We keep losing end-of-line jobs in food and drink plants because we have no palletizing robot of our own. The buyers are integrators who fit out packing halls, and they want one complete machine: arm, stand and vacuum gripper for layers of closed corrugated cartons. Please design it for 600 a year. It must carry 250 kg at the tool flange, gripper included, at 3.15 m from its turning axis; the heaviest layer is 175 kg. Pallets are 1,200 by 1,000 and stand all round the robot, centred 2.2 m out. The top of a layer can be anywhere from 300 mm to 2 m above the floor, and cartons must stay level and land at any heading. Aim for 250 layers an hour with half a turn between pick and place, repeating within 0.5 mm.

The half-pallet return conveyor, 700 wide and 600 high with its load, has to run under the stand. The stand gets 1.75 m square of concrete floor, and everything together must stay under 3 t for the plants' lifting gear. The halls are dusty and get hosed down. With the power cut, the arm must hold its load, and a fitter must be able to free any joint by hand without the controller. Integrators hang their own tools too, so use the ISO 9409-1 flange with the 160 mm circle and M12 threads.

It plugs into our existing cabinet: up to six drive channels at 400 V, each 22 A continuous and 55 A peak, plus 24 V. The blower stands beside it, 160 m³/h at 0.35 bar, on a 50 mm line. We're an ordinary heavy machine builder: milling, turning, grinding, sheet metal, welding, assembly and painting in house, with foundries, forges, gear cutters, moulders, extruders, spring makers and electronics firms within reach.

**Design reasoning**

**What the pallets ask of the arm**

1. **Four driven axes.** Cartons stay level, so the tool needs three positions and one heading. The load hangs 260 mm ahead of the wrist pivot: 250 × 9.81 × 0.26 = 640 N m. A driven wrist would hold that all day and carry its own drive at the far end. Rods can hold it instead.

2. **Arms of 1,280 and 1,350 mm.** The shoulder lies 300 ahead of the swing axis. The controller keeps the arms 20° to 160° apart; at 160° they span 2,590, and 300 + 2,590 + 260 = 3,150 mm.

3. **Seat height of 900 mm.** With the pallet centre 2.2 m out, the lower arm leans about 76° for a layer top at 300 mm and 17° for one at 2 m. Its limit is 85°, so a much taller stand would lose the lowest layer.

**Keeping weight off the elbow**

4. **Both arm drives sit at the shoulder.** The left one turns the lower arm. The right one turns a crank of 490 mm, whose rod moves the upper arm's tail. A drive at the elbow would put about 86 kg of motor and reducer there, or 86 × 9.81 × 1.28 = 1.1 kN m more on axis 2.

5. **Two further parallelograms keep the wrist level.** Tubes of 40 × 4 run from the frame to a rocker at the elbow, and on to the wrist's horn.

6. **A spring balancer helps axis 2.** Payload and castings ask an estimated 9.7 kN m there. Without help the motor would need 9,700 / (193 × 0.8) = 63 N m, or 37 A at 1.7 N m/A; the cabinet gives 22 A. Two nested springs pull about 9 kN with the arm upright and 23 kN at 85°, where the lever is 0.283 m: 6.5 kN m. The worst remainder, near 50°, is estimated at 4.3 kN m.

**Drives against loads**

7. **One large motor serves three axes:** 35 N m at 21 A, 88 N m at 52 A. Cycloidal reducers take the shocks of stopping.

| Axis | Needed | Available, rated |
|---|---|---|
| 1 swing | acceleration only | 4.9 kN m, set by the reducer |
| 2 lower arm | 4.3 kN m | 35 × 193 × 0.8 = 5.4 kN m |
| 3 upper arm | 5.1 kN m, estimated | 5.4 kN m |
| 4 tool | acceleration only | 7 × 81 × 0.8 = 450 N m |

Axes 1 to 3 turn at 95°/s, which is 3,060 rpm at the arm motors. Axis 4 turns at 240°/s. Every motor has a brake that closes without power.

8. **The crank needs a second bearing.** Near full reach the rod and crank almost line up, so the rod pulls hardest there. A spherical roller bearing of 55 × 100 in the lower arm's foot steadies the crank. It takes an estimated 23 kN standing and 56 kN in an emergency stop; its static rating is 127 kN.

**A hollow swing axis**

9. **The motor stands beside the axis.** That leaves the centre open for air and cables. Gears of 24, 68 and 80 teeth drive a hollow reducer of 57:1, so the ratio is 57 × 80/24 = 190. Ground flanks keep gear play to about 0.09 mm at full reach.

10. **A tilting stop lever gives the full ±180°.** A fixed stop would take its own width out of the circle. The lever is 25 mm thick and takes 12,250 / 0.335 = 37 kN at peak torque. In a full-speed crash it bends and is replaced.

11. **Cables lose their jackets in the axis.** Half a turn over 0.45 m is 400° a metre, too much for thick cable. Loose PTFE cores and thin screened pairs rise in three braid sleeves through an acetal-lined tube, round the 50 mm suction pipe. Jacketed cable starts again on the deck. The wrist branch runs inside both arms and parts at plugs behind a hand hole.

**The stand and the gripper**

12. **A portal, since a central column would block the conveyor.** The passage is 880 mm between the feet, and 690 mm high where it is 780 wide. The top plate is 25 mm, with a rib beside each of the robot's bolts.

13. **Four suction bars with 72 foam cells.** Each cell has a 2.5 mm orifice, so open cells do not empty the line: 72 × 2.2 m³/h = 158 m³/h. That is too close to the blower's 160 to count on; if the test shows more, the orifices must shrink. A layer 1,200 long leaves the end cells partly open, so 56 seal. On porous carton I estimate 68 N a cell, 3.8 kN in all, against 1.7 kN for the heaviest layer. The hollow aluminium beams also carry the air.

**How it is made at 600 a year**

- **Base, frame, arms, crank, drive rod, rocker, wrist housing, gearbox covers, balancer lug:** sand-cast ductile iron. Cored boxes with bosses and bearing seats would need many welded plates each. The upper arm's bores for elbow shaft and rod pin, cut from opposite sides, are ground in line. The lower arm's wall is 12 mm in the middle and 24 at its open ends.
- **Stand:** S235 plate, laser-cut and welded. The robot's seats are milled afterwards, so that weld distortion goes.
- **Shafts and pins:** 42CrMo4, turned, hardened and ground on their seats.
- **Swing gears:** 16MnCr5, hobbed, case-hardened and ground.
- **Levelling rods:** sawn tube with forged eyes.
- **Gaskets:** NBR, cut on steel-rule dies.
- **Gripper:** sawn aluminium box section, welded; foam pads laser-cut.
- **Bought:** motors, reducers, bearings, seals, buffers, air swivel, rotary union, connectors.

**Order of assembly**

1. Weld and machine the stand; bolt the base on over two guide sleeves.
2. Fit the stop lever, lined cable tube and swing reducer, then the frame, gears and swing motor.
3. Press journal and bearing onto the crank, slide the bearing into the lower arm, and lower both between the frame's cheeks.
4. Bring in both arm reducers, covers and motors from outside.
5. Add upper arm, drive rod, wrist, upper levelling rod, rocker, lower levelling rod and balancer. Two jacking screws hold the springs back meanwhile.
6. Lay harnesses; fit boards and covers; fill with oil; calibrate; hang the gripper and hose.

For service, the air swivel comes out downward through a hatch in the stand. Each arm motor unscrews from its gearbox cover, but only once the arm is propped, as the brake comes away with it. The brake buttons sit behind a pull-off rubber cover on the left cheek.

**Check against the brief**

| Target | Verdict |
|---|---|
| 250 kg at 3.15 m | Reach: met. Drives: not shown on axis 3, where an estimated load leaves only 6% in hand; before release it must be worked out from weighed castings, and the upper arm lightened if it passes 5.4 kN m. Castings: to be tested |
| 175 kg layer | Weight met: 175 + 55 kg of gripper is 230 kg; grip to be tested, and missed for a 200 mm row of cartons along the gripper's centre line or across either end of a 1,200 layer. Such a row covers no whole cell and could fall, so before release the cells must be laid out anew for the buyer's smallest carton, within the blower's flow |
| Layer tops 300 mm to 2 m, all round | Met: the lower arm leans 76° at most, of 85°, and the swing is ±180° |
| Level, any heading | Met; tool turns ±300° |
| 250 layers an hour | To be tested; I estimate 12 s of the 14.4 s allowed |
| Repeat within 0.5 mm | To be tested; swing gears use 0.09 |
| Conveyor 700 × 600 | Met: 880 between the feet, 690 high |
| Floor 1.75 m square | Met: 1,520 × 1,560; the anchors' pull on the concrete is still to be worked out |
| Under 3 t | Met on estimate: 2,455 kg budgeted, but the pieces add up to about 2,670; weigh the first one |
| Dust and hosing | To be tested |
| Holds without power, freed by hand | Arm: holding to be tested. Layer: missed; once the blower stops, 16 open cells let in 16 × 2.2 = 35 m³/h and it drops within seconds, so before release a fence must keep people out, its gate locked while a layer hangs, and the buyer must say whether a layer may fall inside it. Freeing works without the controller, but is missed if the cabinet's 24 V is off too; before release the brake buttons need a standby 24 V battery for 3 × 0.9 + 0.5 = 3.2 A |
| Tool flange | Circle, M12 threads and 100 mm recess met; the 10 mm dowel hole is still to be checked against the standard |
| Cabinet channels | Met: four of six used, at most 21 of 22 A continuous and 52 of 55 A peak |
| Blower and 50 mm line | To be tested; with every cell open, the calculated flow leaves only 1% in hand |

The model still has the old cell layout, and lacks the fence with its locked gate and the standby battery.

Trade-offs I accept:
- The castings have heavy bosses on thinner walls, so the foundry must chill them.
- The gear play depends on a grinding supplier holding ISO 1328 grade 6.

design.py (build123d, millimetres) builds the pieces and their assembly, and ends with product, the parts list, where each made piece names the folder of its shop programs. Its other words: bodies: what moves as one, the first standing still; joins: how the copies of a body hold; joints: a tree, each at 0 in the pose drawn; loops: pins that close a linkage; couples: gears, screws, belts and cables; followers: pushed along until they touch; springs: their two ends; order: each copy with the way it comes from, and how far; show: about six seconds of the product at work; stands: false if it is held, hung or bolted down; mounted: what a wall, door or bench holds; pushed: stays until it is moved on; yearly: how many are made in a year; spec: the ratings, loads, sizes and flows of such a product; drives: what moves each axis; tools: tool points with their payload; unit: two parts of one bought reducer or screw; harnesses: wires and cables with their ends, holds and runs, cut to length. Part 1 of 5:

FILE: design.py
"""Four-axis palletizing robot, 3.15 m reach, 250 kg, on a portal pedestal, with a vacuum layer gripper.

Each link is drawn with x forward, y to the robot's left and z up, the lower arm upright and the upper arm level.
"""
import math
from collections import defaultdict, namedtuple
from contextlib import contextmanager
from functools import cache

from build123d import *


UP, DOWN, LEFT, RIGHT, FRONT, BACK = (0, 0, 1), (0, 0, -1), (0, 1, 0), (0, -1, 0), (1, 0, 0), (-1, 0, 0)

# A round machined face or bore: its floor is at `at`, and it opens along `way`. cored: what is open beforehand; island: a spigot that stays; fit: finished, with a lead-in.
Seat = namedtuple("Seat", "at way d depth cored island fit", defaults=(0, 0, False))
# A lead-in at the far mouth of a bore that is cut from `way`, for what enters from behind.
BackLead = namedtuple("BackLead", "at way d")
# Holes whose mouths face `way`; with `thread`, tapped so deep; with `sink`, countersunk to that diameter; with `point`, ending in a drill's point of that angle.
Holes = namedtuple("Holes", "points way d depth thread pitch sink point", defaults=(0, 0, 0, 0))
# A turned piece along z from `start`: steps (diameter, up to z), with a pitch as third size where threaded; tap, low_tap: (size, depth) in its upper and lower end.
# recess: (diameter, depth) of a pilot bore in its upper end.
Turned = namedtuple("Turned", "start outside inside tap edge low_tap recess", defaults=((), None, 0.8, None, None))
Bearing = namedtuple("Bearing", "bore d width grams name")
# stator, rotor: their outside diameters; ends: where stator, brake, rear bearing and resolver end, from the flange's face.
Motor = namedtuple("Motor", "side notch length flange pilot circle screw shaft shaft_l key cable core amps stator rotor ends")
Reducer = namedtuple("Reducer", "length body case flange_d flange circle count screw carrier cranks pinion ratio groove")


def ring(d, angles, z=0, centre=(0, 0)):
    return [(centre[0] + d / 2 * math.cos(math.radians(a)), centre[1] + d / 2 * math.sin(math.radians(a)), z) for a in angles]


def side_ring(d, angles, y, centre=(0, 0)):
    return [(x, y, z) for x, z, _ in ring(d, angles, 0, centre)]


def evenly(count, first=0):
    return [first + 360 * k / count for k in range(count)]


def rectangle(w, h, r):
    return [(u * w / 2, v * h / 2, r) for u, v in ((-1, -1), (1, -1), (1, 1), (-1, 1))]


def at_y(point, y):
    return (point[0], y, point[1])


# ---- Standards and fits
PITCH = {3: 0.5, 4: 0.7, 5: 0.8, 6: 1, 8: 1.25, 10: 1.5, 12: 1.75, 16: 2, 20: 2.5, 24: 3}
CLEAR = {3: 3.4, 4: 4.5, 5: 5.5, 6: 6.6, 8: 9, 10: 11, 12: 13.5, 16: 17.5, 24: 30}
CAP_HEAD = {3: (5.5, 2.5), 4: (7, 3), 5: (8.5, 4), 6: (10, 5), 8: (13, 6), 10: (16, 8), 12: (18, 10), 16: (24, 14)}  # ISO 4762: head, key
STOCK, DRAFT, LEAD_IN = 3, 1.5, 1
MILL_POINT, JIG_POINT = 140, 118  # carbide and HSS drills
BACK_LEAD, PRESS_CONE = (0.8, 60), 4  # width of a back lead-in and its angle to the face; a low step on a shaft rises 1 in 4
PRESS, SLIP, RING_FIT = 0.04, 0.05, 0.02
TOOLING_D = 10  # holes by which a casting is screwed to the machine's table

# ---- Axes and linkage
SHOULDER = (300, 814.5)
LOWER_L, UPPER_L = 1280, 1350
TOOL_AT = (260, -247)
CRANK_EYE, ANCHOR_EYE, HORN_EYE = (-490, 15), (-443, 164), (310, 300)  # short sides of the three parallelograms
UPPER_LINK_Y, LOWER_LINK_Y, BALANCER_Y = -144, -358, 275
BALANCER_FOOT = (40, 280)
BASE_TURN, SWING, LEAN, DIP, TWIST = 30, 119, 9, 12, 57
SWING_RANGE, LEAN_RANGE, DIP_RANGE, TWIST_RANGE = (-180, 180), (-42, 85), (-20, 120), (-300, 300)

# ---- Bought drives and bearings, insides
MAIN_MOTOR = Motor(side=174, notch=57, length=257, flange=16, pilot=130, circle=200, screw=12, shaft=28, shaft_l=38, key=(8, 3), cable=16, core=6, amps=21,
                   stator=156, rotor=106, ends=(151, 186, 200, 218))
WRIST_MOTOR = Motor(side=120, notch=37, length=180, flange=12, pilot=110, circle=130, screw=8, shaft=19, shaft_l=28, key=(6, 2.5), cable=10, core=1.5, amps=5,
                    stator=92, rotor=57, ends=(89, 112, 124, 138))
MOTOR_PILOT_H, MOTOR_SHOULDER, MOTOR_LID_T, MOTOR_ROOM, GLAND_H = 5.5, 6, 8, 36, 14
GROOVE = {2: (1.6, 2.7), 3: (2.3, 4)}  # ISO 3601-2: depth and width for an O-ring's cord
MOTOR_GROOVE_Z, CARRIER_RING, TUBE_RING, DISC_RING = -3, (262, 3), (135, 3), (30, 3)
SOCKET_X, RESOLVER_CABLE = (11, -13), 6.8  # power and resolver sockets under a motor's lid
# The plugs pass a window in the motor's wall, which a split cable entry then closes: a plate on the large motors, a hood on the wrist motor
ENTRY_PLATE, ENTRY_WINDOW, ENTRY_PLATE_SCREWS = (82, 32, 5), (56, 22), [(x, y) for x in (-35, 35) for y in (-10, 10)]
HOOD, HOOD_LAND, HOOD_DROP, HOOD_WINDOW, HOOD_SCREWS = (80, 86, 22), 7, 47, (-24, 24, -11, 37), [(x, y) for x in (-33, 33) for y in (-36, 36)]
HOOD_WALL, HOOD_CABLE_Z = 3, 10
SWING_REDUCER = Reducer(length=150, body=440, case=(13, 148), flange_d=500, flange=(65, 100), circle=470, count=16, screw=12, carrier=400, cranks=280, pinion=180, ratio=57, groove=110)
ARM_REDUCER = Reducer(length=110, body=320, case=(13, 108), flange_d=370, flange=(68, 100), circle=346, count=24, screw=12, carrier=284, cranks=148, pinion=32, ratio=193, groove=56)
WRIST_REDUCER = Reducer(length=68, body=158, case=(7, 66), flange_d=190, flange=(21, 37), circle=174, count=8, screw=8, carrier=138, cranks=76, pinion=22, ratio=81, groove=45)
CARRIER_PILOT, SPUR_T, THROW = 5, 7, 2
POST, POST_R = [(0.81, (-21, -7, 7, 21)), (0.62, (8.5, -8.5))], 0.043  # corners of a carrier's posts: circles as shares of its diameter, and angles
SWING_BOLTS = (320, range(40, 321, 20))
# 12 x M10, class 12.9 at 70 Nm, carry the tool disc's torque; the carrier centres it, and a diamond pin in one of the carrier's two holes clocks it
WRIST_BOLTS, WRIST_DOWELS = (80, [a + b for a in evenly(3, 60) for b in (-42, -14, 14, 42)]), (116, (0, 180))
ARM_BOLTS = [at for a in evenly(3, 60) for share, angles in POST for at in ring(round(share * ARM_REDUCER.carrier), [a + b for b in angles])]  # 18 x M16, class 12.9 at 300 Nm, grip 35 kNm
PINION_IN = 15  # how far an input gear reaches into its reducer
EYE_BEARING = Bearing(35, 72, 28, 520, "sealed spherical roller bearing BS2-2207-2RS")
ROD_BEARING = Bearing(40, 80, 28, 570, "sealed spherical roller bearing BS2-2208-2RS")
ELBOW_BEARING = Bearing(65, 100, 23, 630, "tapered roller bearing 32013")
LEFT_BEARING = Bearing(75, 115, 25, 900, "tapered roller bearing 32015")  # of the elbow, on the balancer's side
PIVOT_BEARING = Bearing(40, 68, 19, 280, "tapered roller bearing 32008")
PIVOT_SEAT, PIVOT_BORE = PIVOT_BEARING.bore + RING_FIT, PIVOT_BEARING.d - RING_FIT
CRANK_BEARING = Bearing(55, 100, 31, 1000, "sealed spherical roller bearing BS2-2211-2RS")
CRANK_SEAT_L, CRANK_RING_FIT = CRANK_BEARING.width + 2, 0.03  # its outer ring floats both ways; the load turns on its inner ring, whose seat is n6
IDLER_BEARING = Bearing(25, 47, 16, 110, "double-row ball bearing 3005")
ELBOW_NUT, PIVOT_NUT = (60, 2, 80, 13), (40, 1.5, 58, 11)  # self-locking KMK 12, KMK 8: thread, pitch, outside, height
ELBOW_SEAL, ELBOW_INNER_SEAL, PIVOT_SEAL, ROCKER_SEAL, TUBE_SEAL = (55, 100, 8), (65, 90, 8), (40, 58, 5), (48, 68, 7), (140, 160, 10)
LEFT_SEAL, LEFT_INNER_SEAL = (85, 115, 8), (75, 100, 8)
CLIP_GROOVES, CLIP_PLAY = {47: (2.5, 1.9), 72: (3, 2.65), 80: (3.5, 2.65)}, 0.15  # DIN 472: for each bore, the groove is so much larger, and so wide
BUFFER_D, BUFFER_H = 36, 25
BLOCK, BLOCK_R, BLOCK_Y, BLOCK_SOLE, BLOCK_SCREWS = (75, 60, 40), 226, 162, 6, [(-22, 0), (22, 0)]  # end buffers of axes 2 and 3
STUD_L, PLUG_L = 10, 12
# Rubber-lined clamps on a stud: bore, height of the middle over the seat, thread. Their halves are one solid
TRUNK_CLAMP, TWIN_CLAMP, TALL_CLAMP, LOW_CLAMP, ARM_CLAMP, SMALL_CLAMP = (21, 42, 8), (30, 38, 8), (19, 55, 8), (22, 25, 8), (17, 55, 8), (17, 22, 8)
ARM_CLAMP_TAP = 18
ROD_HOSE_CLAMP, TRAY_HOSE_CLAMP, BASE_SADDLE, DECK_SADDLE, WRIST_SADDLE = (60, 115, 10), (60, 40, 8), (50, 31, 10), (50, 68, 10), (50, 119, 10)
STRAP_SCREWS, EAR_T, STRAP_GAP = [(0, -35), (0, 35)], 4, 1

# ---- Pedestal
PEDESTAL_H = 900
TOP_W, TOP_L, TOP_T = 1100, 1500, 25
PORTAL_T, FLANK_T, FOOT_T = 15, 8, 15
LEG_OUT, LEG_IN, KNEE_Z = 670, 460, 480
ARCH_W, ARCH_Z = 780, 690
RIB_Y = (-440, -102, 102, 440)  # a rib beside each bolt of the robot
SEAT_D, SEAT_DEPTH, ANCHOR_BOLT = 84, 2, (26, 140)  # seats of the robot's feet; hole and length of its bolts
FOOT_W, FOOT_L, ANCHOR_D = 320, 1560, 26
FLANK_IN, FLANK_R = 12, 12
HATCH_D, HATCH_PLATE, HATCH_SCREWS = 164, (230, 172, 10), [(x, y) for x in (-100, 100) for y in (-60, 60)]  # the swivel comes out downward, between the ribs

# ---- Base
BASE_W, BASE_REAR, HOOD_REAR, SOLE_Z, RIM_Z = 770, -660, -740, 6, 92
BASE_PLAN = [(BASE_REAR + 4, -385, 20), (235, -385, 120), (385, -240, 120), (400, 0, 900), (385, 240, 120), (235, 385, 120), (BASE_REAR + 4, 385, 20)]
NECK_Z, CASE_SEAT_Z, WELL_Z = 248, 285, 204
NECK = [(0, 60), (372, 60), (372, 90), (252, 130, 45), (252, 205, 20), (275, 225, 8), (275, NECK_Z, 3), (251, NECK_Z), (250, CASE_SEAT_Z + STOCK), (0, CASE_SEAT_Z + STOCK)]
BASE_HOLLOW = [(0, -40), (348, -40), (346, 78, 20), (230, 116, 40), (230, 188, 20), (0, 188)]
BOX_FRONT, BOX_H, BOX_WALL = -432, 215, 16
RIM_HOLLOW = [(BOX_FRONT, -364, 15), (226, -364, 100), (365, -230, 100), (365, 230, 100), (226, 364, 100), (BOX_FRONT, 364, 15)]
BOX_CHEEK = [(BASE_REAR, SOLE_Z), (-345, SOLE_Z), (-345, BOX_H + 4, 34), (HOOD_REAR, BOX_H + 4, 6), (HOOD_REAR, 190, 10)]
LIFT_EYE, LIFT_EYE_Y = (-380, 184), 390
LID_X, LID, LID_WINDOW, SHEET_T, PANEL_T, GASKET_T = -553, rectangle(220, 716, 6), rectangle(174, 666, 20), 3, 4, 2
LID_SCREWS = [(x, y) for x in (-99, 99) for y in (-340, -114, 114, 340)]
PLATE_Z, PLATE, PLATE_WINDOW = 104, rectangle(440, 160, 6), rectangle(390, 114, 15)
PLATE_SCREWS = [(x, y) for x in (-208, 0, 208) for y in (-69, 69)]
POWER_SOCKET, SIGNAL_SOCKET = (-15, -12), (75, -25)  # on the connector plate
POWER_CUTOUT, POWER_SCREWS = (86, 71), [(x, y) for x in (-55, 55) for y in (-32.5, 32.5)]  # bulkhead housing size 32 B
BOLT_CIRCLE, BOLT_ANGLES, BOLT_SEAT_Z = 800, [a + b for a in evenly(4, 45) for b in (-7.5, 7.5)], 82
SLEEVE_D, SLEEVE_ANGLES = 40, BOLT_ANGLES[::4]  # two guide sleeves locate the base
GUIDE_SLEEVE = Turned(-8, [(SLEEVE_D - SLIP, 12)], [(28, 12)], edge=1)
# The stop lever holds the drive's peak torque at 220 MPa; in a crash at full speed it bends and is replaced
STOP_Y, STOP_Z, STOP_T, STOP_LEAN, STOP_PIN_D, STOP_COLLAR_Z, STOP_LUG_Z = 335, 55, 25, 16, 30, 125, 285
STOP_LEVER = [(-45, -38, 20), (45, -38, 20), (45, 120, 200), (31, 235, 60), (48, 295, 6), (-48, 295, 6), (-31, 235, 60), (-45, 120, 200)]
STOP_SLOT, STOP_WASHER, DAMPER = (134, 34), (31, 56, 4), (196, 76, 6)
KEEPER_AT, KEEPER = (-17, BASE_W / 2 - 5, 71), (8.4, 24, 2)  # a screw and washer over the pin's end
STOP_PIN = Turned(0, [(STOP_PIN_D + PRESS, 88)], tap=(8, 16))  # the thread takes a puller
POST_AT, POST_SCREWS, POST_PILOT = (-160, 320, 143), (80, evenly(3, 90)), (30, 7)
CALIBRATION_POST = Turned(1 - POST_PILOT[1], [(POST_PILOT[0] - RING_FIT, 0), (104, 20), (52, 86), (28, 120)], edge=1)
TUBE_D, TUBE_SCREWS = TUBE_SEAL[0], (162, evenly(4, 45))
CABLE_TUBE = Turned(-14, [(TUBE_D - SLIP, -9), (TUBE_D - 2 * GROOVE[3][0], -5), (TUBE_D - SLIP, 0), (178, 8), (TUBE_D, 259)], [(128, 259)], edge=2)
TUBE_BORE, TUBE_TOP, LINER_BORE = *CABLE_TUBE.inside[0], 120
TUBE_LINER = Turned(-22, [(TUBE_BORE - 0.6, TUBE_TOP - 25), (TUBE_BORE + 2 * PRESS, TUBE_TOP), (TUBE_D - 2, TUBE_TOP + 5)], [(LINER_BORE, TUBE_TOP + 5)], edge=1.5)
BASE_CLAMP, EARTH_SCREW, PLATE_EARTH, TOOTHED_WASHER = (-470, 0, 62), (-560, 130, 28), (-140, 10), (6.4, 11, 0.7)
SIGNAL_SCREWS = [(x, y) for x in (-12, 12) for y in (-12, 12)]
BOX_FLOOR, EARTH_SKIN = 20, 0.4  # the earth boss is ground bright
SWING_DRAIN = (ring(564, [135], 214)[0], ring(2, [135])[0])  # seat of the oil plug and the way it faces

# ---- Frame
SKIRT_Z, CARRIER_Z, DECK_Z, SWING_BOLT_Z, DECK_TOP, PAD_Z = 251, 385, 392, 432, 447, 450
DECK_PLAN = [(-100, -300, 200), (385, -300, 20), (425, 0, 700), (385, 300, 20), (165, 300, 12), (150, 424, 30), (-172, 424, 40), (-335, 228, 200), (-350, -110, 280)]
SKIRT = [(0, SKIRT_Z), (276, SKIRT_Z, 3), (278, 298), (290, 302, 4), (292, DECK_Z + 10), (0, DECK_Z + 10)]
# The rooms under the deck have their corners broken at 45 degrees; the skirt keeps its thickness up to the deck, which feeds its ribs and the stop lug
SKIRT_IN = 262
SKIRT_HOLLOW = [(0, 200), (SKIRT_IN, 200), (SKIRT_IN, DECK_Z), (SKIRT_IN - 6, DECK_Z + 6), (219, DECK_Z + 6), (215, DECK_Z + 2), (213, CARRIER_Z - CARRIER_PILOT), (0, CARRIER_Z - CARRIER_PILOT)]
DECK_RELIEF = [(220, 382), (SKIRT_IN, 382), (SKIRT_IN, 417), (SKIRT_IN - 6, 423), (226, 423), (220, 417)]
STOP_RING_D, STOP_RING_Z, STOP_RING = 594, 335, [a for a in evenly(24) if a != 270]
CHEEK_IN, CHEEK_OUT, COVER_Y, CHEEK_R, CHEEK_DRAFT = 205, 307, 310, 256, 10
LEFT_CHEEK = [(65, 420, 38), (385, 420, 38), (*SHOULDER, CHEEK_R)]
ANCHOR_AT = (SHOULDER[0] + ANCHOR_EYE[0], SHOULDER[1] + ANCHOR_EYE[1])
FOOT_AT = (SHOULDER[0] + BALANCER_FOOT[0], SHOULDER[1] + BALANCER_FOOT[1])
RIGHT_CHEEK = [*LEFT_CHEEK, (*ANCHOR_AT, 62), (-215, 640, -240)]
BALANCER_LUG = [(*FOOT_AT, 46), (230, 1030, 25), (480, 960, 25), (470, 1056, 20), (418, 1112, -28)]
LUG_FLAT_Z = 1136  # the frame rests on this flat while its underside is milled
CHEEK_WINDOW = (15, 56, 50)  # angle, height, width
CHEEK_ROOM, BOARD_BAY = (220, 280, 204, 232), [(196, 420, 14), (378, 420, 14), (402, 574, 14), (160, 574, 14), (160, 494, 14), (196, 470, 14)]
BAY_WALL = (146, 590)  # the cheek's cored room ends here, behind and above the closed bay
# The core of a cheek's room bears on prints through the inner wall, 190 apart at most; they vent it and let its sand out
CHEEK_PRINTS, CHEEK_PRINT, LEG_PRINT = {1: (122, 165, 208, 245, 294, 335), -1: (122, 165)}, (24, 50), (118, 144, 468, 510)
OUTPUT_Y, OIL_BORE = 172, 376
CASE_SEAT_Y = OUTPUT_Y + ARM_REDUCER.flange[0]
STOP_FACES, OVERTRAVEL = (-38, -56), 3  # each cheek has one block, which stops its link at both ends
# Reamed holes that line up when an axis is at zero: on a lug of the crank and of the lower arm; angle and height on the skirt
ZERO_PIN, ZERO_PIN_AT, ARM_PIN_AT, SWING_ZERO = 8, (236, 63), (226, 63), (11, 268)
GAUGE_SEAT, DECK_EYES = (35, 299, 625), [(x, 426, 418) for x in (132, -135)]
COVER_D, COVER_T, COVER_H, COVER_SCREWS, COVER_SEAT = 444, 20, 30, (420, evenly(14)), 11
PLUG_CIRCLE, PLUG_ANGLES, DRAIN_ANGLE, PLUG_BOSS = 330, (90, 150), 270, (32, 3)
COVER_NOTCH, COVER_JACK = (205, 40, 9), (412, [270])  # a notch in the rim between each two screws: from radius, width, depth; a thread that forces the cover off
COVER_RING = (386, 3)  # O-ring
BAY_COVER = [(172, 402, 8), (394, 402, 8), (440, 612, 8), (412, 612, 4), (345, 586, 60), (255, 586, 60), (188, 612, 4), (142, 612, 8), (142, 470, 8), (172, 452, 8)]
BAY_SCREWS = [(183, 411), (285, 410), (386, 410), (404, 505), (426, 600), (154, 600), (150, 482)]
BATTERY_AT, BATTERY_COVER, BATTERY_HOLE, BATTERY = (332, 535), rectangle(116, 72, 6), rectangle(88, 44, 6), (76, 36, 20)
BATTERY_COVER_SCREWS, BATTERY_SCREWS = [(x, y) for x in (-51, 51) for y in (-29, 29)], [(-30, 0), (30, 0)]
GUARD_AT, GUARD, BUTTONS, GUARD_SCREWS = (285, 447), (146, 50, 5), [-36, -12, 12, 36], [(-61, 0), (61, 0)]
MEMBRANE_T = 1  # the buttons are pressed through it
BUTTON_COVER_T, BUTTON_TABS = 4, (100, 63)  # a rubber cover, pulled off the screw heads by its tabs
SMB_AT, SMB, SMB_HOLES = (220, 534), (104, 68), [(x, y) for x in (-47, 47) for y in (-29, 29)]
BRAKE_AT, BRAKE_BOARD, BRAKE_HOLES = (285, 461), (112, 64), [(x, y) for x in (-51, 51) for y in (-27, 27)]
BOARD_T, STANDOFF_L = 1.6, 12
DECK_CLAMPS = {"arm": (205, 20), "left": (-8, 262), "left out": (115, 375), "right": (-12, -250)}
SMB_GLAND, BRAKE_GLAND, GLAND_HOLES = (220, 534), (320, 482), ring(17, (126, 54, 198, 342, 270))
LINK_BUNDLE = 9.2  # three thin pairs in a glue-lined shrink sleeve

# ---- Swing gear train in the deck
GEAR_LINE, MODULE, BACKLASH = 123, 2.5, 0.04  # the flanks are ground to ISO 1328 grade 6; both meshes together leave 0.09 of play at full reach
CENTRE_TEETH, IDLER_TEETH, PINION_TEETH = 80, 68, 24
IDLER_X = MODULE * (CENTRE_TEETH + IDLER_TEETH) / 2
PINION_X = IDLER_X + MODULE * (IDLER_TEETH + PINION_TEETH) / 2
POCKET_Z, GEAR_Z, GEAR_W, GEAR_COVER_T, SWING_MOTOR_TURN = 410, 426, 20, 15, 45
GEAR_COVER = [(0, 0, 130), (PINION_X, 0, 114)]
GEAR_COVER_SCREWS = [*(p[:2] for p in ring(240, (100, 153, 207, 260))), (85, 112), (85, -112), (215, 108), (215, -108), (372, 72), (372, -72)]
CENTRE_SCREWS, ENTRY_SCREWS, ENTRY_H = (162, evenly(6)), (180, evenly(4, -100 - GEAR_LINE)), 12
CABLE_GUIDE = Turned(0, [(204, ENTRY_H)], [(TUBE_D, 4.5), (LINER_BORE, ENTRY_H)], edge=3)
TIE_MOUNT, TIE_BRIDGE = (12, 2), (20, 10, 6)  # under three of the guide's screws: width and thickness; place, length and height of the bridge
STRANDS = {"right": 10.5, "arm": 12, "left": 14.5}  # of the harness in axis 1
GEAR_COVER_DOWELS, SWING_FILLER, INPUT_BORE = [(170, 106), (345, -88)], (140, 60, GEAR_COVER_T), 144
# A breather's dipstick hangs in a well beside the gears. Between its marks the teeth dip 6 to 12, and 0.5 l of air lie over oil that swells by 0.2 l
OIL_WELL, OIL_WELL_D, OIL_MARKS = (105, 60), 36, (GEAR_Z + 6, GEAR_Z + 12)
CENTRE_BLANK = Turned(0, [(MODULE * (CENTRE_TEETH + 2), GEAR_W)], [(SWING_REDUCER.pinion + SLIP, 3), (INPUT_BORE, GEAR_W)], edge=0.5)
IDLER_BORE, IDLER_GROOVE = IDLER_BEARING.d - RING_FIT, CLIP_GROOVES[IDLER_BEARING.d]
IDLER_BLANK = Turned(-6, [(70, 0), (MODULE * (IDLER_TEETH + 2), GEAR_W)], [(IDLER_BORE, -IDLER_GROOVE[1]), (IDLER_BEARING.d + IDLER_GROOVE[0], 0), (IDLER_BORE, IDLER_BEARING.width), (42, GEAR_W)], edge=0.5)
PINION_BLANK = Turned(0, [(MODULE * (PINION_TEETH + 2), GEAR_W + 1), (44, 33)], [(MAIN_MOTOR.shaft, 33)], edge=0.5)
IDLER_PIN = Turned(-18, [(20 + PRESS, 0), (31, GEAR_Z - POCKET_Z), (IDLER_BEARING.bore + RING_FIT / 2, PAD_Z - POCKET_Z - 0.2), (12 - RING_FIT, 49)])  # borne in deck and cover
IDLER_SPACER = Turned(GEAR_Z + IDLER_BEARING.width - POCKET_Z, [(31, PAD_Z - POCKET_Z - 0.2)], [(25.2, PAD_Z - POCKET_Z - 0.2)], edge=0.5)

# ---- Lower arm: rows of z, back, shoulder of the side, front, left, right, half the front
LOWER_ROWS = [(40, -40, 115, 182, 125, 104, 52), (150, -38, 124, 197, 125, 104, 56), (265, -35, 130, 205, 125, 106, 60), (420, -33, 127, 203, 124, 122, 62),
              (620, -32, 113, 189, 122, 122, 62), (830, -32, 92, 166, 122, 122, 62), (990, -40, 72, 136, 135, 135, 78), (1130, -58, 52, 100, 156, 156, 104),
              (1250, -70, 42, 74, 158, 158, 118), (1370, -70, 40, 68, 158, 158, 120)]
LOWER_WALLS = (24, 24, 24, 15, 12, 12, 18, 24)  # row by row: the wall thickens toward the open foot and the fork
FORK_IN, FORK_OUT, FORK_Z, EAR_R = 97, 160, 1060, 76
ELBOW_LIP = 116
LOWER_HOLE_Z, LOWER_HOLE_D, LOWER_RIM = 617, 110, (-40, 138)
FOOT_ARCH = [(-58, 20), (75, 20), (75, 94, 28), (8, 94, 25), (-25, 66, 15), (-58, 62, 10)]  # in the front of the foot: y, z
FOOT_PLATE, FOOT_PLATE_Y = [(0, 0, 120), (120, 90, 45), (40, 235, 68), (-112, 150, -60)], (-108, -62)  # its waist clears the raised crank
BACK_BUFFER = (-80, 0, 1020)
LOWER_CLAMPS, LOWER_BOSS_X, LOWER_SCREW_X = [(50, 0, 360), (50, 0, 940)], -5, -42

# ---- Crank and drive rod: rows of x, right, left, bottom, top
CRANK_R, CRANK_IN = 182, -114
CRANK_ROWS = [(-105, -172, -40, -160, -40), (-190, -172, 35, -145, -15), (-290, -135, 74, -112, 16), (-390, -90, 80, -76, 54), (-490, -80, 80, -48, 78)]
CRANK_ROOM = [(-172, -152, 2, -128, -42), (-290, -115, 54, -92, -12), (-385, -68, 58, -60, -30), (-425, -38, 38, -54, -28)]
CLEVIS_IN, CLEVIS_OUT, CLEVIS_R, PIN_D, PIN_HEAD = 44, 84, 68, 50, (58, 6)
ROD_HALF, ROD_EYE_R, ROD_SEAT = 38, 64, ROD_BEARING.d - RING_FIT
ROD_SIDE = [(0, 0, ROD_EYE_R), (342, 190, -300), (342, LOWER_L - 190, -300), (0, LOWER_L, ROD_EYE_R), (-342, LOWER_L - 190, -300), (-342, 190, -300)]
ROD_CLAMP_Z, ROD_BOSS_X, HOSE_D = (270, 935), -50, 60
JOURNAL_BORE, CRANK_RECESS = (70, 42), 8  # in the hub: diameter and depth for the journal; depth of the cast ring behind the reducer's threads
CRANK_JOURNAL = Turned(2 - JOURNAL_BORE[1], [(JOURNAL_BORE[0] + PRESS, 0), (74, 5), (63, 8), (CRANK_BEARING.bore + CRANK_RING_FIT, 8 + CRANK_BEARING.width)])
ROD_PIN = Turned(-CLEVIS_OUT, [(PIN_HEAD[0] - 1, PIN_HEAD[1] - CLEVIS_OUT), (PIN_D + PRESS, -CLEVIS_IN), (PIN_D - SLIP, -ROD_BEARING.width / 2), (ROD_BEARING.bore, 60)], tap=(12, 28), low_tap=(16, 20))
PIN_SLEEVE = Turned(ROD_BEARING.width / 2, [(PIN_D - SLIP, CLEVIS_OUT)], [(ROD_BEARING.bore + SLIP, 62), (CLEAR[12], 71), (24, CLEVIS_OUT)])
# A ring on each side of a rod bearing runs on pin and sleeve, and lets the rod roll 0.3 degrees of the 0.5 that the bearing's seals allow
GUIDE_RING = Turned(22, [(ROD_BEARING.d + 2 * PRESS, ROD_HALF), (90, ROD_HALF + 3)], [(PIN_D + 0.35, ROD_HALF + 3)])

# ---- Upper arm
BEAM_HALF, BEAM_WALL, HUB_Y, EAR_IN = 72, 10, 93, 42
BEAM_SIDE = [(UPPER_L, 0, 56), (56, -2211, 2500), (-95, 245, 78), (-292, 94, 58), (300, -2928, -3000), (1270, -8, 54)]
BEAM_ROOM = [(1262, 6, 30), (56, -2211, 2490), (-95, 245, 68), (-255, 135, 45), (300, -2928, -3010)]
PANEL_SIDE = [(*CRANK_EYE, CLEVIS_R - 4), (-372, -25, -50), (-135, -35, -60), (0, 0, 72), (190, -85, -125), (262, 92, 28), (-300, 120, 52), (-400, 92, 45)]
WINDOWS, WINDOW, WINDOW_BEVEL = [(88, 220, -6), (522, 158, -9.5)], (224, 64), 4
SIDE_SCREWS = [(360, 208), (1120, 60), (1113, 22)]
SIDE_TAPS, PANEL_TAPS = [*SIDE_SCREWS, (703, 152), (1183, 52), (1172, 0)], [(-316, 146), (-109, 134)]
TRAY_AT, TRAY_SLOPE, TRAY_POSTS, TRAY_SPAN, TRAY, TRAY_Y = (335, 162), 14, (0, 370), (-200, 1050), (70, 45, 5), 196
TRAY_CLAMPS, TRAY_TOP, HOSE_Y = (-150, 335, 850), 23, 160
BOSS_Y = 75
TRAY_POST = Turned(-14, [(10, -3, 1.5), (7.6, 0), (24, TRAY_Y - TRAY[2] - BOSS_Y)], tap=(8, 16))
BACK_WINDOW = ((-232, 0, 243), 133, (150, 62))  # middle, the way it faces, size
UPPER_CLAMPS, UPPER_BOSS_Y = [(300, 0, 165), (1020, 0, 52)], -55
HUB_BORES, TIP_BORES, TIP_Y = (66, 68), (44, 46), 70  # right and left: both shafts are drawn in from the left, up to a shoulder
# One shaft runs through the elbow, from the rocker to the balancer, so that both bearings take the balancer's overhang.
# Its left seat enters the arm 8 ahead of the right one, and guides it
ELBOW_SHAFT = Turned(-293, [(PIVOT_NUT[0], -280, PIVOT_NUT[1]), (37.5, -276), (PIVOT_SEAT, -212), (48, -200), (ELBOW_SEAL[0], -151), (ELBOW_NUT[0], -138, ELBOW_NUT[1]), (57, -134),
                            (ELBOW_BEARING.bore + RING_FIT, -HUB_Y), (HUB_BORES[0] + PRESS, EAR_IN - 8), (HUB_BORES[1] + PRESS, HUB_Y), (LEFT_BEARING.bore + RING_FIT, ELBOW_LIP + LEFT_BEARING.width),
                            (LEFT_SEAL[0], BALANCER_Y - 26), (44, BALANCER_Y - EYE_BEARING.width / 2), (EYE_BEARING.bore, BALANCER_Y + EYE_BEARING.width / 2 - 0.5)], tap=(12, 24))

# ---- Rocker and levelling links
ROCKER_Y, ROCKER_HALF, ROCKER_HUB, ROCKER_LIP = -250, 17, (-204, -302), (-231, -263)
ROCKER_SIDE = [(0, 0, 52), (*HORN_EYE, 32), (319, -1901, 2230), (*ANCHOR_EYE, 32)]
ROCKER_WINDOW = [(-75, 75, 22), (52, 100, 22), (208, 260, 14), (-70, 222, 18), (-310, 155, 12)]
EYE_D, EYE_W, EYE_LIP, NECK_D, NECK_L, SOCKET_L, EYE_GAP = 102, 44, 64, 49.6, 110, 35, 2
LINK_D, LINK_WALL = 40, 4
PIN_OUT = EYE_GAP + EYE_W / 2
# A link pin is pressed in, and drawn onto its collar from behind by an M16 screw of class 12.9
PIN_BORE, PIN_FLOOR = 40, 41  # the screw's head lies so far behind the collar
# On the frame the seat is back-faced through a wider hole, and a hardened washer spreads the screw's 100 kN over it at 120 MPa
PIN_HOLE, PIN_FACE, PIN_WASHER_T = 36, 52, 10
PIN_WASHER = Turned(-8, [(PIN_HOLE - 0.4, 0), (PIN_FACE - 2, PIN_WASHER_T)], [(CLEAR[16], PIN_WASHER_T)], edge=0.5)
FLUSH_SCREW = (16, 35, 33.6, 10)  # ISO 10642: size, length, head, key. It holds the wrist's pin, where the arm passes close behind the horn
LINK_PIN = Turned(-28, [(PIN_BORE + PRESS, 0), (58, 7), (44, PIN_OUT - EYE_BEARING.width / 2), (EYE_BEARING.bore, PIN_OUT + EYE_BEARING.width / 2 - 0.5)], tap=(12, 24), low_tap=(16, 26))
EYE_CAP = Turned(EYE_BEARING.width / 2, [(44, 23), (78, 28), (50, 31)], [(CLEAR[12], 19), (20, 31)])
BEARING_CAP = Turned(-5, [(PIVOT_BORE + 2 * PRESS, 0), (82, 4)], [(62, 0)])

# ---- Wrist
WRIST_IN, WRIST_OUT, WRIST_LIP = 78, 120, 85
WRIST_RIGHT = [(0, 0, 52), (150, -125, 45), (275, -135, 38), (*HORN_EYE, 50), (82, 55, -26)]
WRIST_LEFT = [(0, 0, 52), (150, -125, 45), (275, -140, 32)]
HORN_FLAT_Z = HORN_EYE[1] + 45  # the housing rests on this flat while its barrel is bored
BARREL_D, BARREL_Z, WRIST_MOTOR_Z, WRIST_BORE_Z = 204, -180, -105, -128
WRIST_SHAFT = Turned(-115, [(PIVOT_NUT[0], -102, PIVOT_NUT[1]), (37.5, -98), (PIVOT_SEAT, -TIP_Y), (TIP_BORES[0] + PRESS, EAR_IN), (TIP_BORES[1] + PRESS, TIP_Y), (54, 76),
                            (PIVOT_SEAT, 98), (37.5, 102), (PIVOT_NUT[0], 115, PIVOT_NUT[1])])
DISC_T, DISC_RECESS, DISC_CIRCLE, DISC_DOWEL = 30, (100, 8), 160, 90  # ISO 9409-1-160-11-M12
TOOL_DISC = Turned(0, [(200, DISC_T + CARRIER_PILOT)], [DISC_RECESS], edge=1, recess=(WRIST_REDUCER.carrier + SLIP, CARRIER_PILOT))
# On each face of the disc a pilot centres and a diamond pin clocks; the pin's lands bear along its circle, and its flats leave the radius free
DIAMOND_SHANK, DIAMOND_HEAD = (10.02, 10), (9.96, 10)  # diameter (p6, e8) and length
DIAMOND_LAND, DIAMOND_SUNK = 2.5, 1  # width of a land; the shank ends so far under the face
# The oil of axis 4 drains through the middle of the carrier and a gallery in the tool disc, to a plug in its rim
CARRIER_TURN, OIL_HOLE, GALLERY_ANGLE, GALLERY_Z, GALLERY_D, GALLERY_R = 15, 12, 135, 23, 8, 95
WRIST_SCREW, WRIST_CLAMP, WRIST_FILLER = (147, WRIST_OUT - 4, -146), (122, 68, -170), ((TOOL_AT[0], BARREL_D / 2 + 18, -139), LEFT)
WRIST_ZERO = 15  # a two-pin gauge enters barrel and tool disc at this angle when axis 4 is at zero

# ---- Balancer, from its upper eye down
CAN_D, CAN_BORE, CAN_TOP, CAN_END, CAN_THREAD = 220, 208, -72, -716, 211
CAN = Turned(CAN_END, [(CAN_D, CAN_TOP)], [(CAN_BORE, -100), (CAN_THREAD + 1, -94), (CAN_THREAD, CAN_TOP, 2)], edge=0.5)
CAN_HEAD = Turned(-92, [(CAN_THREAD, -76, 2), (207, CAN_TOP), (CAN_D, -60)], [(150, -82), (40, -60)])
JACK_HOLES = ring(170, (40, 220), CAN_HEAD.outside[-1][1])  # two M12x1.5 screws here take the springs' load off the eyes for fitting; plugged in use
ROD_BUSH, GUIDE_BUSH, WIPER = (70, 75, 30), (45, 50, 30), (70, 80, 7)  # PTFE-lined, ISO 3547; the wiper ISO 6195
CAN_BOTTOM = Turned(CAN_END - 9, [(CAN_D, CAN_END), (CAN_BORE - 0.2, -708), (110, -680)], [(WIPER[1], CAN_END - 9 + WIPER[2]), (72, -680 - ROD_BUSH[2]), (ROD_BUSH[1], -680)], edge=0.5)
UNDER_CHROME = 0.1  # rod and guide tube are ground so much under size, and plated 0.02 a side
GUIDE_TUBE = Turned(-440, [(GUIDE_BUSH[0] - UNDER_CHROME, CAN_HEAD.inside[0][1]), (40 + PRESS, -61)], [(30, -61)])
PISTON = Turned(-140, [(110, -108), (CAN_BORE - 3, -98)], [(70.2, -132), (64, -98, 2)])
ROD_D, ROD_BORE, ROD_START, ROD_THREAD = ROD_BUSH[0], 47, 255, 52
ROD_END = Turned(66, [(ROD_D, ROD_START), (49, ROD_START + 4), (ROD_THREAD, ROD_START + 34, 2)], [(50, NECK_L + 1), (34, ROD_START + 34)])
LUG_SIDE, LUG_SCREWS = [(0, 0, 54), (-92, -52, 8), (92, -52, 8)], [(x, 0, -60) for x in (-62, -40, 40, 62)]
OUTER_SPRING, INNER_SPRING = (202, 22, 11.5, 760), (150, 17, 15.5, 740)  # outside, wire, active coils, free length
SPRING_L = PISTON.outside[0][1] - CAN_BOTTOM.outside[1][1]

# ---- Suction line and gripper
PIPE_D, PIPE_WALL, PIPE_R = 50, 3, 75
CUFF = Turned(-25, [(58, -5), (66, 10)], [(47.4, 0), (PIPE_D - 2 * PIPE_WALL, 10)])  # stretched over its pipe
CLIP_Z, CLIP_BAND = -21, (12, 0.8)
SWIVEL_H, SWIVEL_PORT, SWIVEL_SOCKET, SWIVEL_FLANGE, SWIVEL_SCREWS = 90, 72, 30, (124, 10), (102, (60, 120, 240, 300))  # on axis 1, under the base
# A rubber sleeve with a flared mouth joins the swivel's rotor to the deck pipe, and keeps the pipe's errors off the seal
ROTOR_TOP, PIPE_FOOT = 120, 150
SWIVEL_SLEEVE = Turned(ROTOR_TOP - 25, [(60, PIPE_FOOT + 30)], [(CUFF.inside[0][0], PIPE_FOOT + 30)], edge=3)
SUPPLY_ANGLE, SUPPLY_Z, SUPPLY_HOLD, SUPPLY_END = 203, BOX_FLOOR + BASE_SADDLE[1], 600, 745  # the pipe from the swivel to the back of the base
COUPLING = Turned(0, [(56, 12), (63, 26), (56, 36), (63, 48)], [(PIPE_D - 2 * PIPE_WALL, 48)])  # EN 14420-7, DN50
DECK_PIPE = [(0, 0, PIPE_FOOT), (0, 0, DECK_TOP + DECK_SADDLE[1]), (-290, 25, DECK_TOP + DECK_SADDLE[1]), (-655, 145, 945), (-715, 37, 885)]
DECK_PIPE_HOLDS = [tuple(Vector(DECK_PIPE[1]) + (Vector(DECK_PIPE[2]) - Vector(DECK_PIPE[1])) * t) for t in (0.67, 0.83)]
WRIST_PIPE = [(260, -112, -282), (260, -235, -282), (355, -235, 230), (420, 10, 215)]
WRIST_PIPE_HOLD = tuple(Vector(WRIST_PIPE[1]) + (Vector(WRIST_PIPE[2]) - Vector(WRIST_PIPE[1])) * 0.28)
UNION_H, UNION_D, UNION_RING, UNION_BOLTS = 70, 200, 270, (0, 30, 150, 180, 210, 330)
GRIP_PLATE, GRIP_PLATE_T = (240, 420), 15
GRIP_WASHER = (13, 24, 2.5)  # ISO 7089, under the six screws that hold the aluminium plate at 60 Nm
BEAM, BEAM_L, END_BEAM_X = (100, 50, 4), 868, 560
BAR, BAR_L, BAR_Y, FOAM_T = (140, 40, 3), 1280, (-360, -120, 120, 360), 20
SUCTION_CELL, ORIFICE = (120, 48, 12), 2.5
SUCTION_HOLES = [(x, y) for x in range(-560, 561, 140) for y in (-32, 32)]
SIDE_PLATE, SIDE_PLATE_T = [(-620, 0, 3), (620, 0, 3), (620, 54, 3), (330, 54, 10), (120, 135, 60), (-120, 135, 60), (-330, 54, 10), (-620, 54, 3)], 6
RAIL_TUBE, RAIL = (25, 3, 65), [(0, -410, 0), (75, -410, 0), (150, -310, 0), (150, 310, 0), (75, 410, 0), (0, 410, 0)]
RISER_H, HOSE_ELBOW = 150, [(0, 0, 0), (0, 0, 85), (110, 0, 85)]
RISERS = [(END_BEAM_X, -300, 180), (0, -400, 0), (0, 400, 200), (-END_BEAM_X, 190, 20)]  # x, y, the way it points; the first stands on the riser
BEAM_Z = -UNION_H - GRIP_PLATE_T
BAR_Z = BEAM_Z - BEAM[1]


# ---- Sketches and features
def belt(circles, plane=Plane.XY):
    """The outline drawn anticlockwise round circles (u, v, radius); a negative radius is a hollow."""
    runs = []
    for (u0, v0, r0), (u1, v1, r1) in zip(circles, [*circles[1:], circles[0]]):
        out = math.atan2(v1 - v0, u1 - u0) - math.acos((r0 - r1) / math.hypot(u1 - u0, v1 - v0))
        normal = Vector(math.cos(out), math.sin(out))
        runs.append((Vector(u0, v0) + normal * r0, Vector(u1, v1) + normal * r1))
    edges = []
    for (a, b), (c, _) in zip(runs, [*runs[1:], runs[0]]):
        edges.append(Edge.make_line(a, b))
        if (c - b).length > 1e-6:
            edges.append(Edge.make_tangent_arc(b, b - a, c))
    return plane * Face(Wire(edges))


def rounded_path(points, radii, closed=False):
    """Straight lines through points, with a radius at each corner."""
    points, edges, corners = [Vector(p) for p in points], [], []
    for k, (p, r) in enumerate(zip(points, radii)):
        before, after = (points[k - 1] - p).normalized(), (points[(k + 1) % len(points)] - p).normalized()
        reach = r / math.tan(math.radians(before.get_angle(after)) / 2) if r else 0
        corners.append((p + before * reach, -before, p + after * reach))
    for k, (a, way, b) in enumerate(corners):
        if (b - a).length > 1e-6:
            edges.append(Edge.make_tangent_arc(a, way, b))
        if closed or k + 1 < len(corners):
            edges.append(Edge.make_line(b, corners[(k + 1) % len(corners)][0]))
    return Wire(edges)


def outline(corners, plane=Plane.XY):
    """The face within corners (u, v) or (u, v, radius)."""
    return plane * Face(rounded_path([c[:2] for c in corners], [c[2] if len(c) > 2 else 0 for c in corners], closed=True))


def oblong(u0, u1, v0, v1, r=0, plane=Plane.XY):
    return outline([(u0, v0, r), (u1, v0, r), (u1, v1, r), (u0, v1, r)], plane)


def side(y):
    """The plane of a side view (x, z) at y."""
    return Plane.XZ.offset(-y)


def pad(face, way, height, edge=0, taper=DRAFT):
    """A drafted extrusion with its far edge rounded."""
    with BuildPart() as p:
        extrude(face, height, dir=way)
        if taper:
            draft([f for f in p.faces() if abs(f.normal_at().dot(Vector(way))) < 0.5], Plane(origin=face.center(), z_dir=way), taper)
        if edge:
            fillet(p.faces().sort_by(Axis((0, 0, 0), way))[-1].edges(), edge)
    return p.part


def both_sides(circles, half, edge, y=0, taper=2):
    """A side outline drafted both ways from its parting."""
    return [pad(belt(circles, side(y)), way, half, edge, taper) for way in (LEFT, RIGHT)]


def peg(at, way, d, length, end_d=None):
    plane = Plane(origin=at, z_dir=way)
    return Solid.make_cylinder(d / 2, length, plane) if end_d is None else Solid.make_cone(d / 2, end_d / 2, length, plane)


def boss(top, way, d, height, edge=0, taper=3):
    """A cast boss, d across at its top."""
    foot = d / 2 + height * math.tan(math.radians(taper))
    return Plane(origin=top, z_dir=way) * Solid.revolve(outline([(0, -height), (foot, -height), (d / 2, 0, edge), (0, 0)], Plane.XZ), 360, Axis.Z)


def spun(corners):
    return Solid.revolve(outline(corners, Plane.XZ), 360, Axis.Z)


def tapped(points, way, size, length, through=0, pitch=0, point=0):
    """Tapped holes, drilled three pitches deeper than the thread, or `through` so far."""
    pitch = pitch or PITCH[size]
    return Holes(points, way, size, through or length + 3 * pitch, length, pitch, point=point)

def machine(*features):
    """Cuts seats and holes from the part that is being built."""
    for f in features:
        if isinstance(f, Seat):
            r, core, top = f.d / 2, f.island / 2, f.depth + 0.5
            mouth = [(r, f.depth - LEAD_IN), (r + LEAD_IN + 0.5, top)] if f.fit and not core else [(r, top)]
            add(Plane(origin=f.at, z_dir=f.way) * spun([(core, 0), (r, 0), *mouth, (core, top)]), mode=Mode.SUBTRACT, clean=False)
        elif isinstance(f, BackLead):
            r, slope = f.d / 2 + BACK_LEAD[0], math.tan(math.radians(BACK_LEAD[1]))
            add(Plane(origin=f.at, z_dir=f.way) * spun([(0, -0.5), (r + 0.5 / slope, -0.5), (r - 2, 2 * slope), (0, 2 * slope)]), mode=Mode.SUBTRACT, clean=False)
        else:
            r, core = f.d / 2, (f.d - f.pitch) / 2
            wall = [(core, -f.depth), (core, -f.thread), (r, -f.thread)] if 0 < f.thread < f.depth else [(r, -f.depth)]
            mouth = [(r, r - f.sink / 2), (f.sink / 2 + 0.5, 0.5)] if f.sink else [(r, 0.5)]
            tip = core / math.tan(math.radians(f.point / 2)) if f.point else 0
            hole = spun([(0, -f.depth - tip), *wall, *mouth, (0, 0.5)])
            add([Plane(origin=at, z_dir=f.way) * hole for at in f.points], mode=Mode.SUBTRACT, clean=False)


def finished(casting, rooms, cuts):
    """A casting less its cores, machined from each side."""
    with BuildPart() as p:
        add(casting)
        for room in rooms:
            add(room, mode=Mode.SUBTRACT)
        machine(*(f for features in cuts.values() for f in features))
    return p.part


def step_line(t, inside=False):
    """(r, z) along the outside or the bore of a turned piece, with its corners chamfered."""
    steps, sign = (t.inside, -1) if inside else (t.outside, 1)
    line, z = [], t.start
    for k, (d, to, *_) in enumerate(steps):
        blind = inside and k + 1 == len(steps) and to < t.outside[-1][1]
        low = sign * (d - steps[k - 1][0]) / 2 if k else math.inf
        high = sign * (d - steps[k + 1][0]) / 2 if k + 1 < len(steps) else -1 if blind else math.inf
        cone_low, cone_high = (PRESS_CONE * rise if 0 < rise <= t.edge and not inside else 0 for rise in (low, high))
        line += [(d / 2 - sign * t.edge, z), (d / 2, z + t.edge)] if low > t.edge and not is_groove(steps, k - 1, sign) else [(d / 2, z + cone_low)]
        line += [(d / 2, to - t.edge), (d / 2 - sign * t.edge, to)] if high > t.edge and not is_groove(steps, k + 1, sign) else [(d / 2, to - cone_high)]
        z = to
    return line


def is_groove(steps, k, sign):
    return 0 < k < len(steps) - 1 and sign * steps[k][0] < min(sign * steps[k - 1][0], sign * steps[k + 1][0])


def turn(t):
    """Revolves a turned piece into the part that is being built."""
    end, bore = t.outside[-1][1], step_line(t, inside=True)
    if not bore or bore[-1][1] < end:
        bore += [(0, bore[-1][1] if bore else t.start), (0, end)]
    revolve(outline(step_line(t) + bore[::-1], Plane.XZ), Axis.Z)
    if t.tap:
        machine(tapped([(0, 0, end)], UP, *t.tap))
    if t.low_tap:
        machine(tapped([(0, 0, t.start)], DOWN, *t.low_tap))
    if t.recess:
        machine(Seat((0, 0, end - t.recess[1]), UP, *t.recess, fit=True))


def turned(t, *features):
    with BuildPart() as p:
        turn(t)
        machine(*features)
    return p.part


def plate(face, thickness, *cutouts, holes=()):
    """A flat piece with cut-outs and rows of holes (diameter, points)."""
    with BuildPart() as p:
        with BuildSketch():
            add(face)
            for cutout in cutouts:
                add(cutout, mode=Mode.SUBTRACT)
            for d, points in holes:
                with Locations(*(point[:2] for point in points)):
                    Circle(d / 2, mode=Mode.SUBTRACT)
        extrude(amount=thickness)
    return p.part


def spigot_groove(d, z, cord):
    deep, wide = GROOVE[cord]
    return spun([(d / 2 - deep, z - wide / 2), (d / 2 + 1, z - wide / 2), (d / 2 + 1, z + wide / 2), (d / 2 - deep, z + wide / 2)])


def spigot_ring(d, cord):
    """Bore and cord of the O-ring in that groove."""
    return math.floor(d - 2 * GROOVE[cord][0]), cord


def face_groove(bore, cord):
    """For an O-ring, in a face on z = 0 that looks down."""
    deep, wide = GROOVE[cord]
    return Seat((0, 0, deep), DOWN, bore + cord + wide, deep, island=bore + cord - wide)


def plug_hole(at, way, depth):
    return tapped([at], way, 12, min(PLUG_L + 3, depth), depth, 1.5)


def centred(w, h, r, at=(0, 0)):
    return oblong(at[0] - w / 2, at[0] + w / 2, at[1] - h / 2, at[1] + h / 2, r)


def shifted(points, by):
    return [(p[0] + by[0], p[1] + by[1]) for p in points]


def bent_tube(points, d, wall, radius):
    path = rounded_path(points, [0, *[radius] * (len(points) - 2), 0])
    with BuildPart() as p:
        with BuildSketch(Plane(origin=points[0], z_dir=Vector(points[1]) - Vector(points[0]))):
            Circle(d / 2)
            Circle(d / 2 - wall, mode=Mode.SUBTRACT)
        sweep(path=path)
    return p.part


def on_gear_line(x, y, z):
    return tuple(Vector(x, y, z).rotate(Axis.Z, GEAR_LINE))


def radial(angle, y, centre=(0, 0)):
    """A side-view plane whose first axis points out from the shoulder at that angle."""
    return Plane(origin=at_y(centre, y), x_dir=side_ring(2, [angle], 0)[0], z_dir=RIGHT)


def stop_planes(span, y):
    """For each end of a link's range, a plane whose first axis lies in its buffer's face, and whose second points into the buffer."""
    ahead, behind = radial(STOP_FACES[0] + span[1] + OVERTRAVEL, y), radial(STOP_FACES[1] + span[0] - OVERTRAVEL, y)
    return [ahead, Plane(origin=behind.origin, x_dir=behind.x_dir, z_dir=LEFT)]


def buffer_seats(span, s):
    """Where a link's two buffers stand on their lugs."""
    return [Plane(origin=plane.from_local_coords((BLOCK_R, BLOCK[2])), x_dir=plane.x_dir, z_dir=-plane.y_dir) for plane in stop_planes(span, s * BLOCK_Y)]


def pin_seat(eye, y, way, face_d):
    """Face and bore for a link pin."""
    floor = y - way[1] * (1 - LINK_PIN.start)
    return [Seat(at_y(eye, y), way, face_d, STOCK), Seat(at_y(eye, floor), way, PIN_BORE, 1 - LINK_PIN.start, fit=True)]


def pin_back(eye, y, way, back_y):
    """Counterbore and hole for a link pin's screw."""
    head, back = at_y(eye, y - way[1] * PIN_FLOOR), (0, -way[1], 0)
    return [Seat(head, back, 28, abs(back_y - head[1])), Holes([head], back, CLEAR[16], PIN_FLOOR + LINK_PIN.start)]


def pin_back_face(eye, y, way):
    """Hole and seat for the washer of a link pin's screw, both cut from the pin's side."""
    seat = at_y(eye, y - way[1] * PIN_FLOOR)
    return [Seat(at_y(eye, seat[1] - way[1] * (STOCK + 1)), way, PIN_HOLE, PIN_FLOOR + 2 * STOCK + 1), Seat(seat, (0, -way[1], 0), PIN_FACE, STOCK)]


def eye_seat(at, way, bearing, half, lip, cored):
    """A bearing's bore against a lip."""
    at, out = Vector(at), Vector(way)
    return [Seat(tuple(at - out * bearing.width / 2), way, bearing.d - RING_FIT, half + bearing.width / 2, cored, fit=True), Seat(tuple(at - out * (half + 0.5)), way, lip, half + 0.5 - bearing.width / 2, cored)]


def clip_groove(at, way, bearing):
    larger, wide = CLIP_GROOVES[bearing.d]
    return peg(Vector(at) + Vector(way) * bearing.width / 2, way, bearing.d + larger, wide)


# ---- Base
@cache
def base_casting():
    with BuildPart() as p:
        add(pad(outline(BASE_PLAN, Plane.XY.offset(SOLE_Z)), UP, RIM_Z - SOLE_Z, 12, 3))
        revolve(outline(NECK, Plane.XZ), Axis.Z)
        # connector box between two cheeks with lifting eyes, and a hood over the plugs
        extrude(outline([(BASE_REAR, SOLE_Z), (BOX_FRONT, SOLE_Z), (BOX_FRONT, BOX_H, 8), (HOOD_REAR + 2, BOX_H, 5), (HOOD_REAR + 2, BOX_H - BOX_WALL, 5), (BASE_REAR, BOX_H - BOX_WALL - 4, 8)], side(0)), BASE_W / 2 - 10, both=True)
        for s in (1, -1):
            add(pad(outline(BOX_CHEEK, side(s * (BASE_W / 2 - 22))), (0, s, 0), 23, 4, 0))
            add(boss(at_y(LIFT_EYE, s * LIFT_EYE_Y), (0, s, 0), 58, 8, 2))
        add(pad(oblong(BOX_FRONT - 10, -230, -95, 95, 30, Plane.XY.offset(RIM_Z - 10)), UP, 50, 20, 6))  # hump over the cable tunnel
        add([boss(at, DOWN, 72, SOLE_Z + STOCK + 1) for at in ring(BOLT_CIRCLE, BOLT_ANGLES, -STOCK)])
        add(pad(oblong(262, 372, -30, 30, 10, Plane.XY.offset(RIM_Z - 10)), UP, 36, 5, 6))  # pad of the zero mark
        add(pad(oblong(255, 350, 20, 140, 12, Plane.XY.offset(RIM_Z - 10)), UP, 30, 4, 6))  # pad of the rating plate
        add([boss(*SWING_DRAIN, 26, 36, 2), boss((285, -60, 126), UP, 20, 16, 2)])
        add(pad(Pos(0, STOP_Y, RIM_Z - 14) * centred(DAMPER[0] + 12, DAMPER[1] + 12, 14), UP, STOP_COLLAR_Z - RIM_Z + 14, 3))  # collar that backs the stop lever
        add(boss(Vector(POST_AT) + Vector(UP) * STOCK, UP, 108, POST_AT[2] + STOCK - RIM_Z + 10, 2))
        bolts = ring(BOLT_CIRCLE, BOLT_ANGLES, 34)
        extrude([belt(bolts[k:k + 2], Plane.XY.offset(BOLT_SEAT_Z + STOCK)) for k in range(0, 8, 2)], 70, dir=UP, mode=Mode.SUBTRACT)  # a hollow round each pair of bolts
    return p.part


@cache
def base_cores():
    inner, bolts = BASE_W / 2 - 26, ring(BOLT_CIRCLE, BOLT_ANGLES, 42)
    with BuildPart() as hollow:
        revolve(outline(BASE_HOLLOW, Plane.XZ), Axis.Z)
        add(pad(outline(RIM_HOLLOW, Plane.XY.offset(-40)), UP, RIM_Z + 22, 8, 0))
        # metal stays round each pair of bolts and round the stop lever's slot
        extrude([belt(bolts[k:k + 2], Plane.XY.offset(-40)) for k in range(0, 8, 2)], 200, dir=UP, mode=Mode.SUBTRACT)
        add(pad(Pos(0, STOP_Y - 5, -40) * centred(STOP_SLOT[0] + 40, 90, 15), UP, 160, 0, 0), mode=Mode.SUBTRACT)
    return [hollow.part,
            spun([(0, 150), (TUBE_D / 2 - 5, 150), (TUBE_D / 2 - 5, WELL_Z + STOCK), (SWING_REDUCER.body / 2 - 4, WELL_Z + STOCK, 8), (SWING_REDUCER.body / 2 - 4, 320), (0, 320)]),
            pad(oblong(BASE_REAR + BOX_WALL, BOX_FRONT - BOX_WALL, -inner, inner, 12, Plane.XY.offset(BOX_FLOOR)), UP, BOX_H - BOX_WALL - BOX_FLOOR, 6, 0) - boss(Vector(EARTH_SCREW) + Vector(UP) * EARTH_SKIN, UP, 34, 14),
            peg(ring(400, [SUPPLY_ANGLE], SUPPLY_Z)[0], ring(2, [SUPPLY_ANGLE])[0], PIPE_D + 6, SUPPLY_END - 200),
            pad(Pos(LID_X, 0, BOX_H - 30) * outline(LID_WINDOW), UP, 60, 0, 0),
            pad(Plane.YZ.offset(BASE_REAR - 20) * Pos(0, PLATE_Z) * outline(PLATE_WINDOW), FRONT, 50, 0, 0),
            pad(oblong(-72, 72, BOX_FLOOR + 2, 112, 20, Plane.YZ.offset(BOX_FRONT - 30)), FRONT, 270, 0, 0),
            pad(Pos(0, STOP_Y, -20) * centred(*STOP_SLOT, 4), UP, 150, 0, 0), peg(KEEPER_AT, LEFT, KEEPER[1] + 3, 12)]


BASE_CUTS = {
    "tooling": [Holes(ring(700, (27, -20, -80, 155), 104), UP, CLEAR[8], 36)],
    "under": [*(Seat(at, DOWN, 78, STOCK) for at in ring(BOLT_CIRCLE, BOLT_ANGLES)), *(Seat(at, DOWN, SLEEVE_D, 13, fit=True) for at in ring(BOLT_CIRCLE, SLEEVE_ANGLES, 13))],
    "top": [Seat((0, 0, CASE_SEAT_Z), UP, 506, STOCK, 430), Seat((0, 0, 230), UP, SWING_REDUCER.body + SLIP, CASE_SEAT_Z - 230, 432, fit=True),
            Seat((0, 0, WELL_Z), UP, 184, STOCK, TUBE_D - 10), Seat((0, 0, 186), UP, TUBE_D, WELL_Z - 186, TUBE_D - 10, fit=True),
            *(Seat(at, UP, 58, 12) for at in ring(BOLT_CIRCLE, BOLT_ANGLES, BOLT_SEAT_Z)),
            Seat(POST_AT, UP, 112, STOCK), Seat((*POST_AT[:2], POST_AT[2] - POST_PILOT[1]), UP, *POST_PILOT, fit=True),
            tapped(ring(SWING_REDUCER.circle, evenly(SWING_REDUCER.count), CASE_SEAT_Z), UP, 12, 28), tapped(ring(*TUBE_SCREWS, WELL_Z), UP, 6, 10)],
    "jig": [Holes(ring(BOLT_CIRCLE, BOLT_ANGLES, BOLT_SEAT_Z), UP, CLEAR[24], BOLT_SEAT_Z + 1),
            tapped([(LID_X + x, y, BOX_H) for x, y in LID_SCREWS], UP, 6, 9), tapped([(BASE_REAR, x, PLATE_Z + y) for x, y in PLATE_SCREWS], BACK, 6, 9),
            *(Holes([at_y(LIFT_EYE, s * LIFT_EYE_Y)], (0, s, 0), 30, 29) for s in (1, -1)),
            tapped([(*BASE_CLAMP[:2], BOX_FLOOR)], UP, 8, 15, 15), tapped(ring(2 * SUPPLY_HOLD, [SUPPLY_ANGLE], BOX_FLOOR), UP, 10, 15, 15),
            plug_hole(*SWING_DRAIN, 74), tapped(ring(*POST_SCREWS, POST_AT[2], POST_AT), UP, 10, 19),
            tapped([EARTH_SCREW], UP, 6, 14), tapped([KEEPER_AT], LEFT, 8, 17)],
    "ground": [Seat(EARTH_SCREW, UP, 36, EARTH_SKIN)],
    "reamed": [Holes([(0, BASE_W / 2, STOP_Z)], LEFT, STOP_PIN_D, 101), Holes(ring(502, SWING_ZERO[:1], SWING_ZERO[1]), ring(2, SWING_ZERO[:1])[0], ZERO_PIN, 16)]}


def make_base():
    return finished(base_casting(), base_cores(), BASE_CUTS)


# ---- Frame
LUG_ZERO = stop_planes(DIP_RANGE, -BLOCK_Y - BLOCK[1] / 2)[0].from_local_coords(ZERO_PIN_AT)
CRANK_ZERO = (SHOULDER[0] + LUG_ZERO.X, SHOULDER[1] + LUG_ZERO.Z)
ARM_LUG_ZERO = stop_planes(LEAN_RANGE, BLOCK_Y + BLOCK[1] / 2)[0].from_local_coords(ARM_PIN_AT)
ARM_ZERO = (SHOULDER[0] + ARM_LUG_ZERO.X, 280, SHOULDER[1] + ARM_LUG_ZERO.Z)
FRAME_PINS = {LEFT: pin_back_face(FOOT_AT, BALANCER_Y - PIN_OUT, LEFT), RIGHT: pin_back_face(ANCHOR_AT, LOWER_LINK_Y + PIN_OUT, RIGHT)}


def gear_pad(z, grow=0):
    return belt([(*on_gear_line(x, y, 0)[:2], r + grow) for x, y, r in GEAR_COVER], Plane.XY.offset(z))
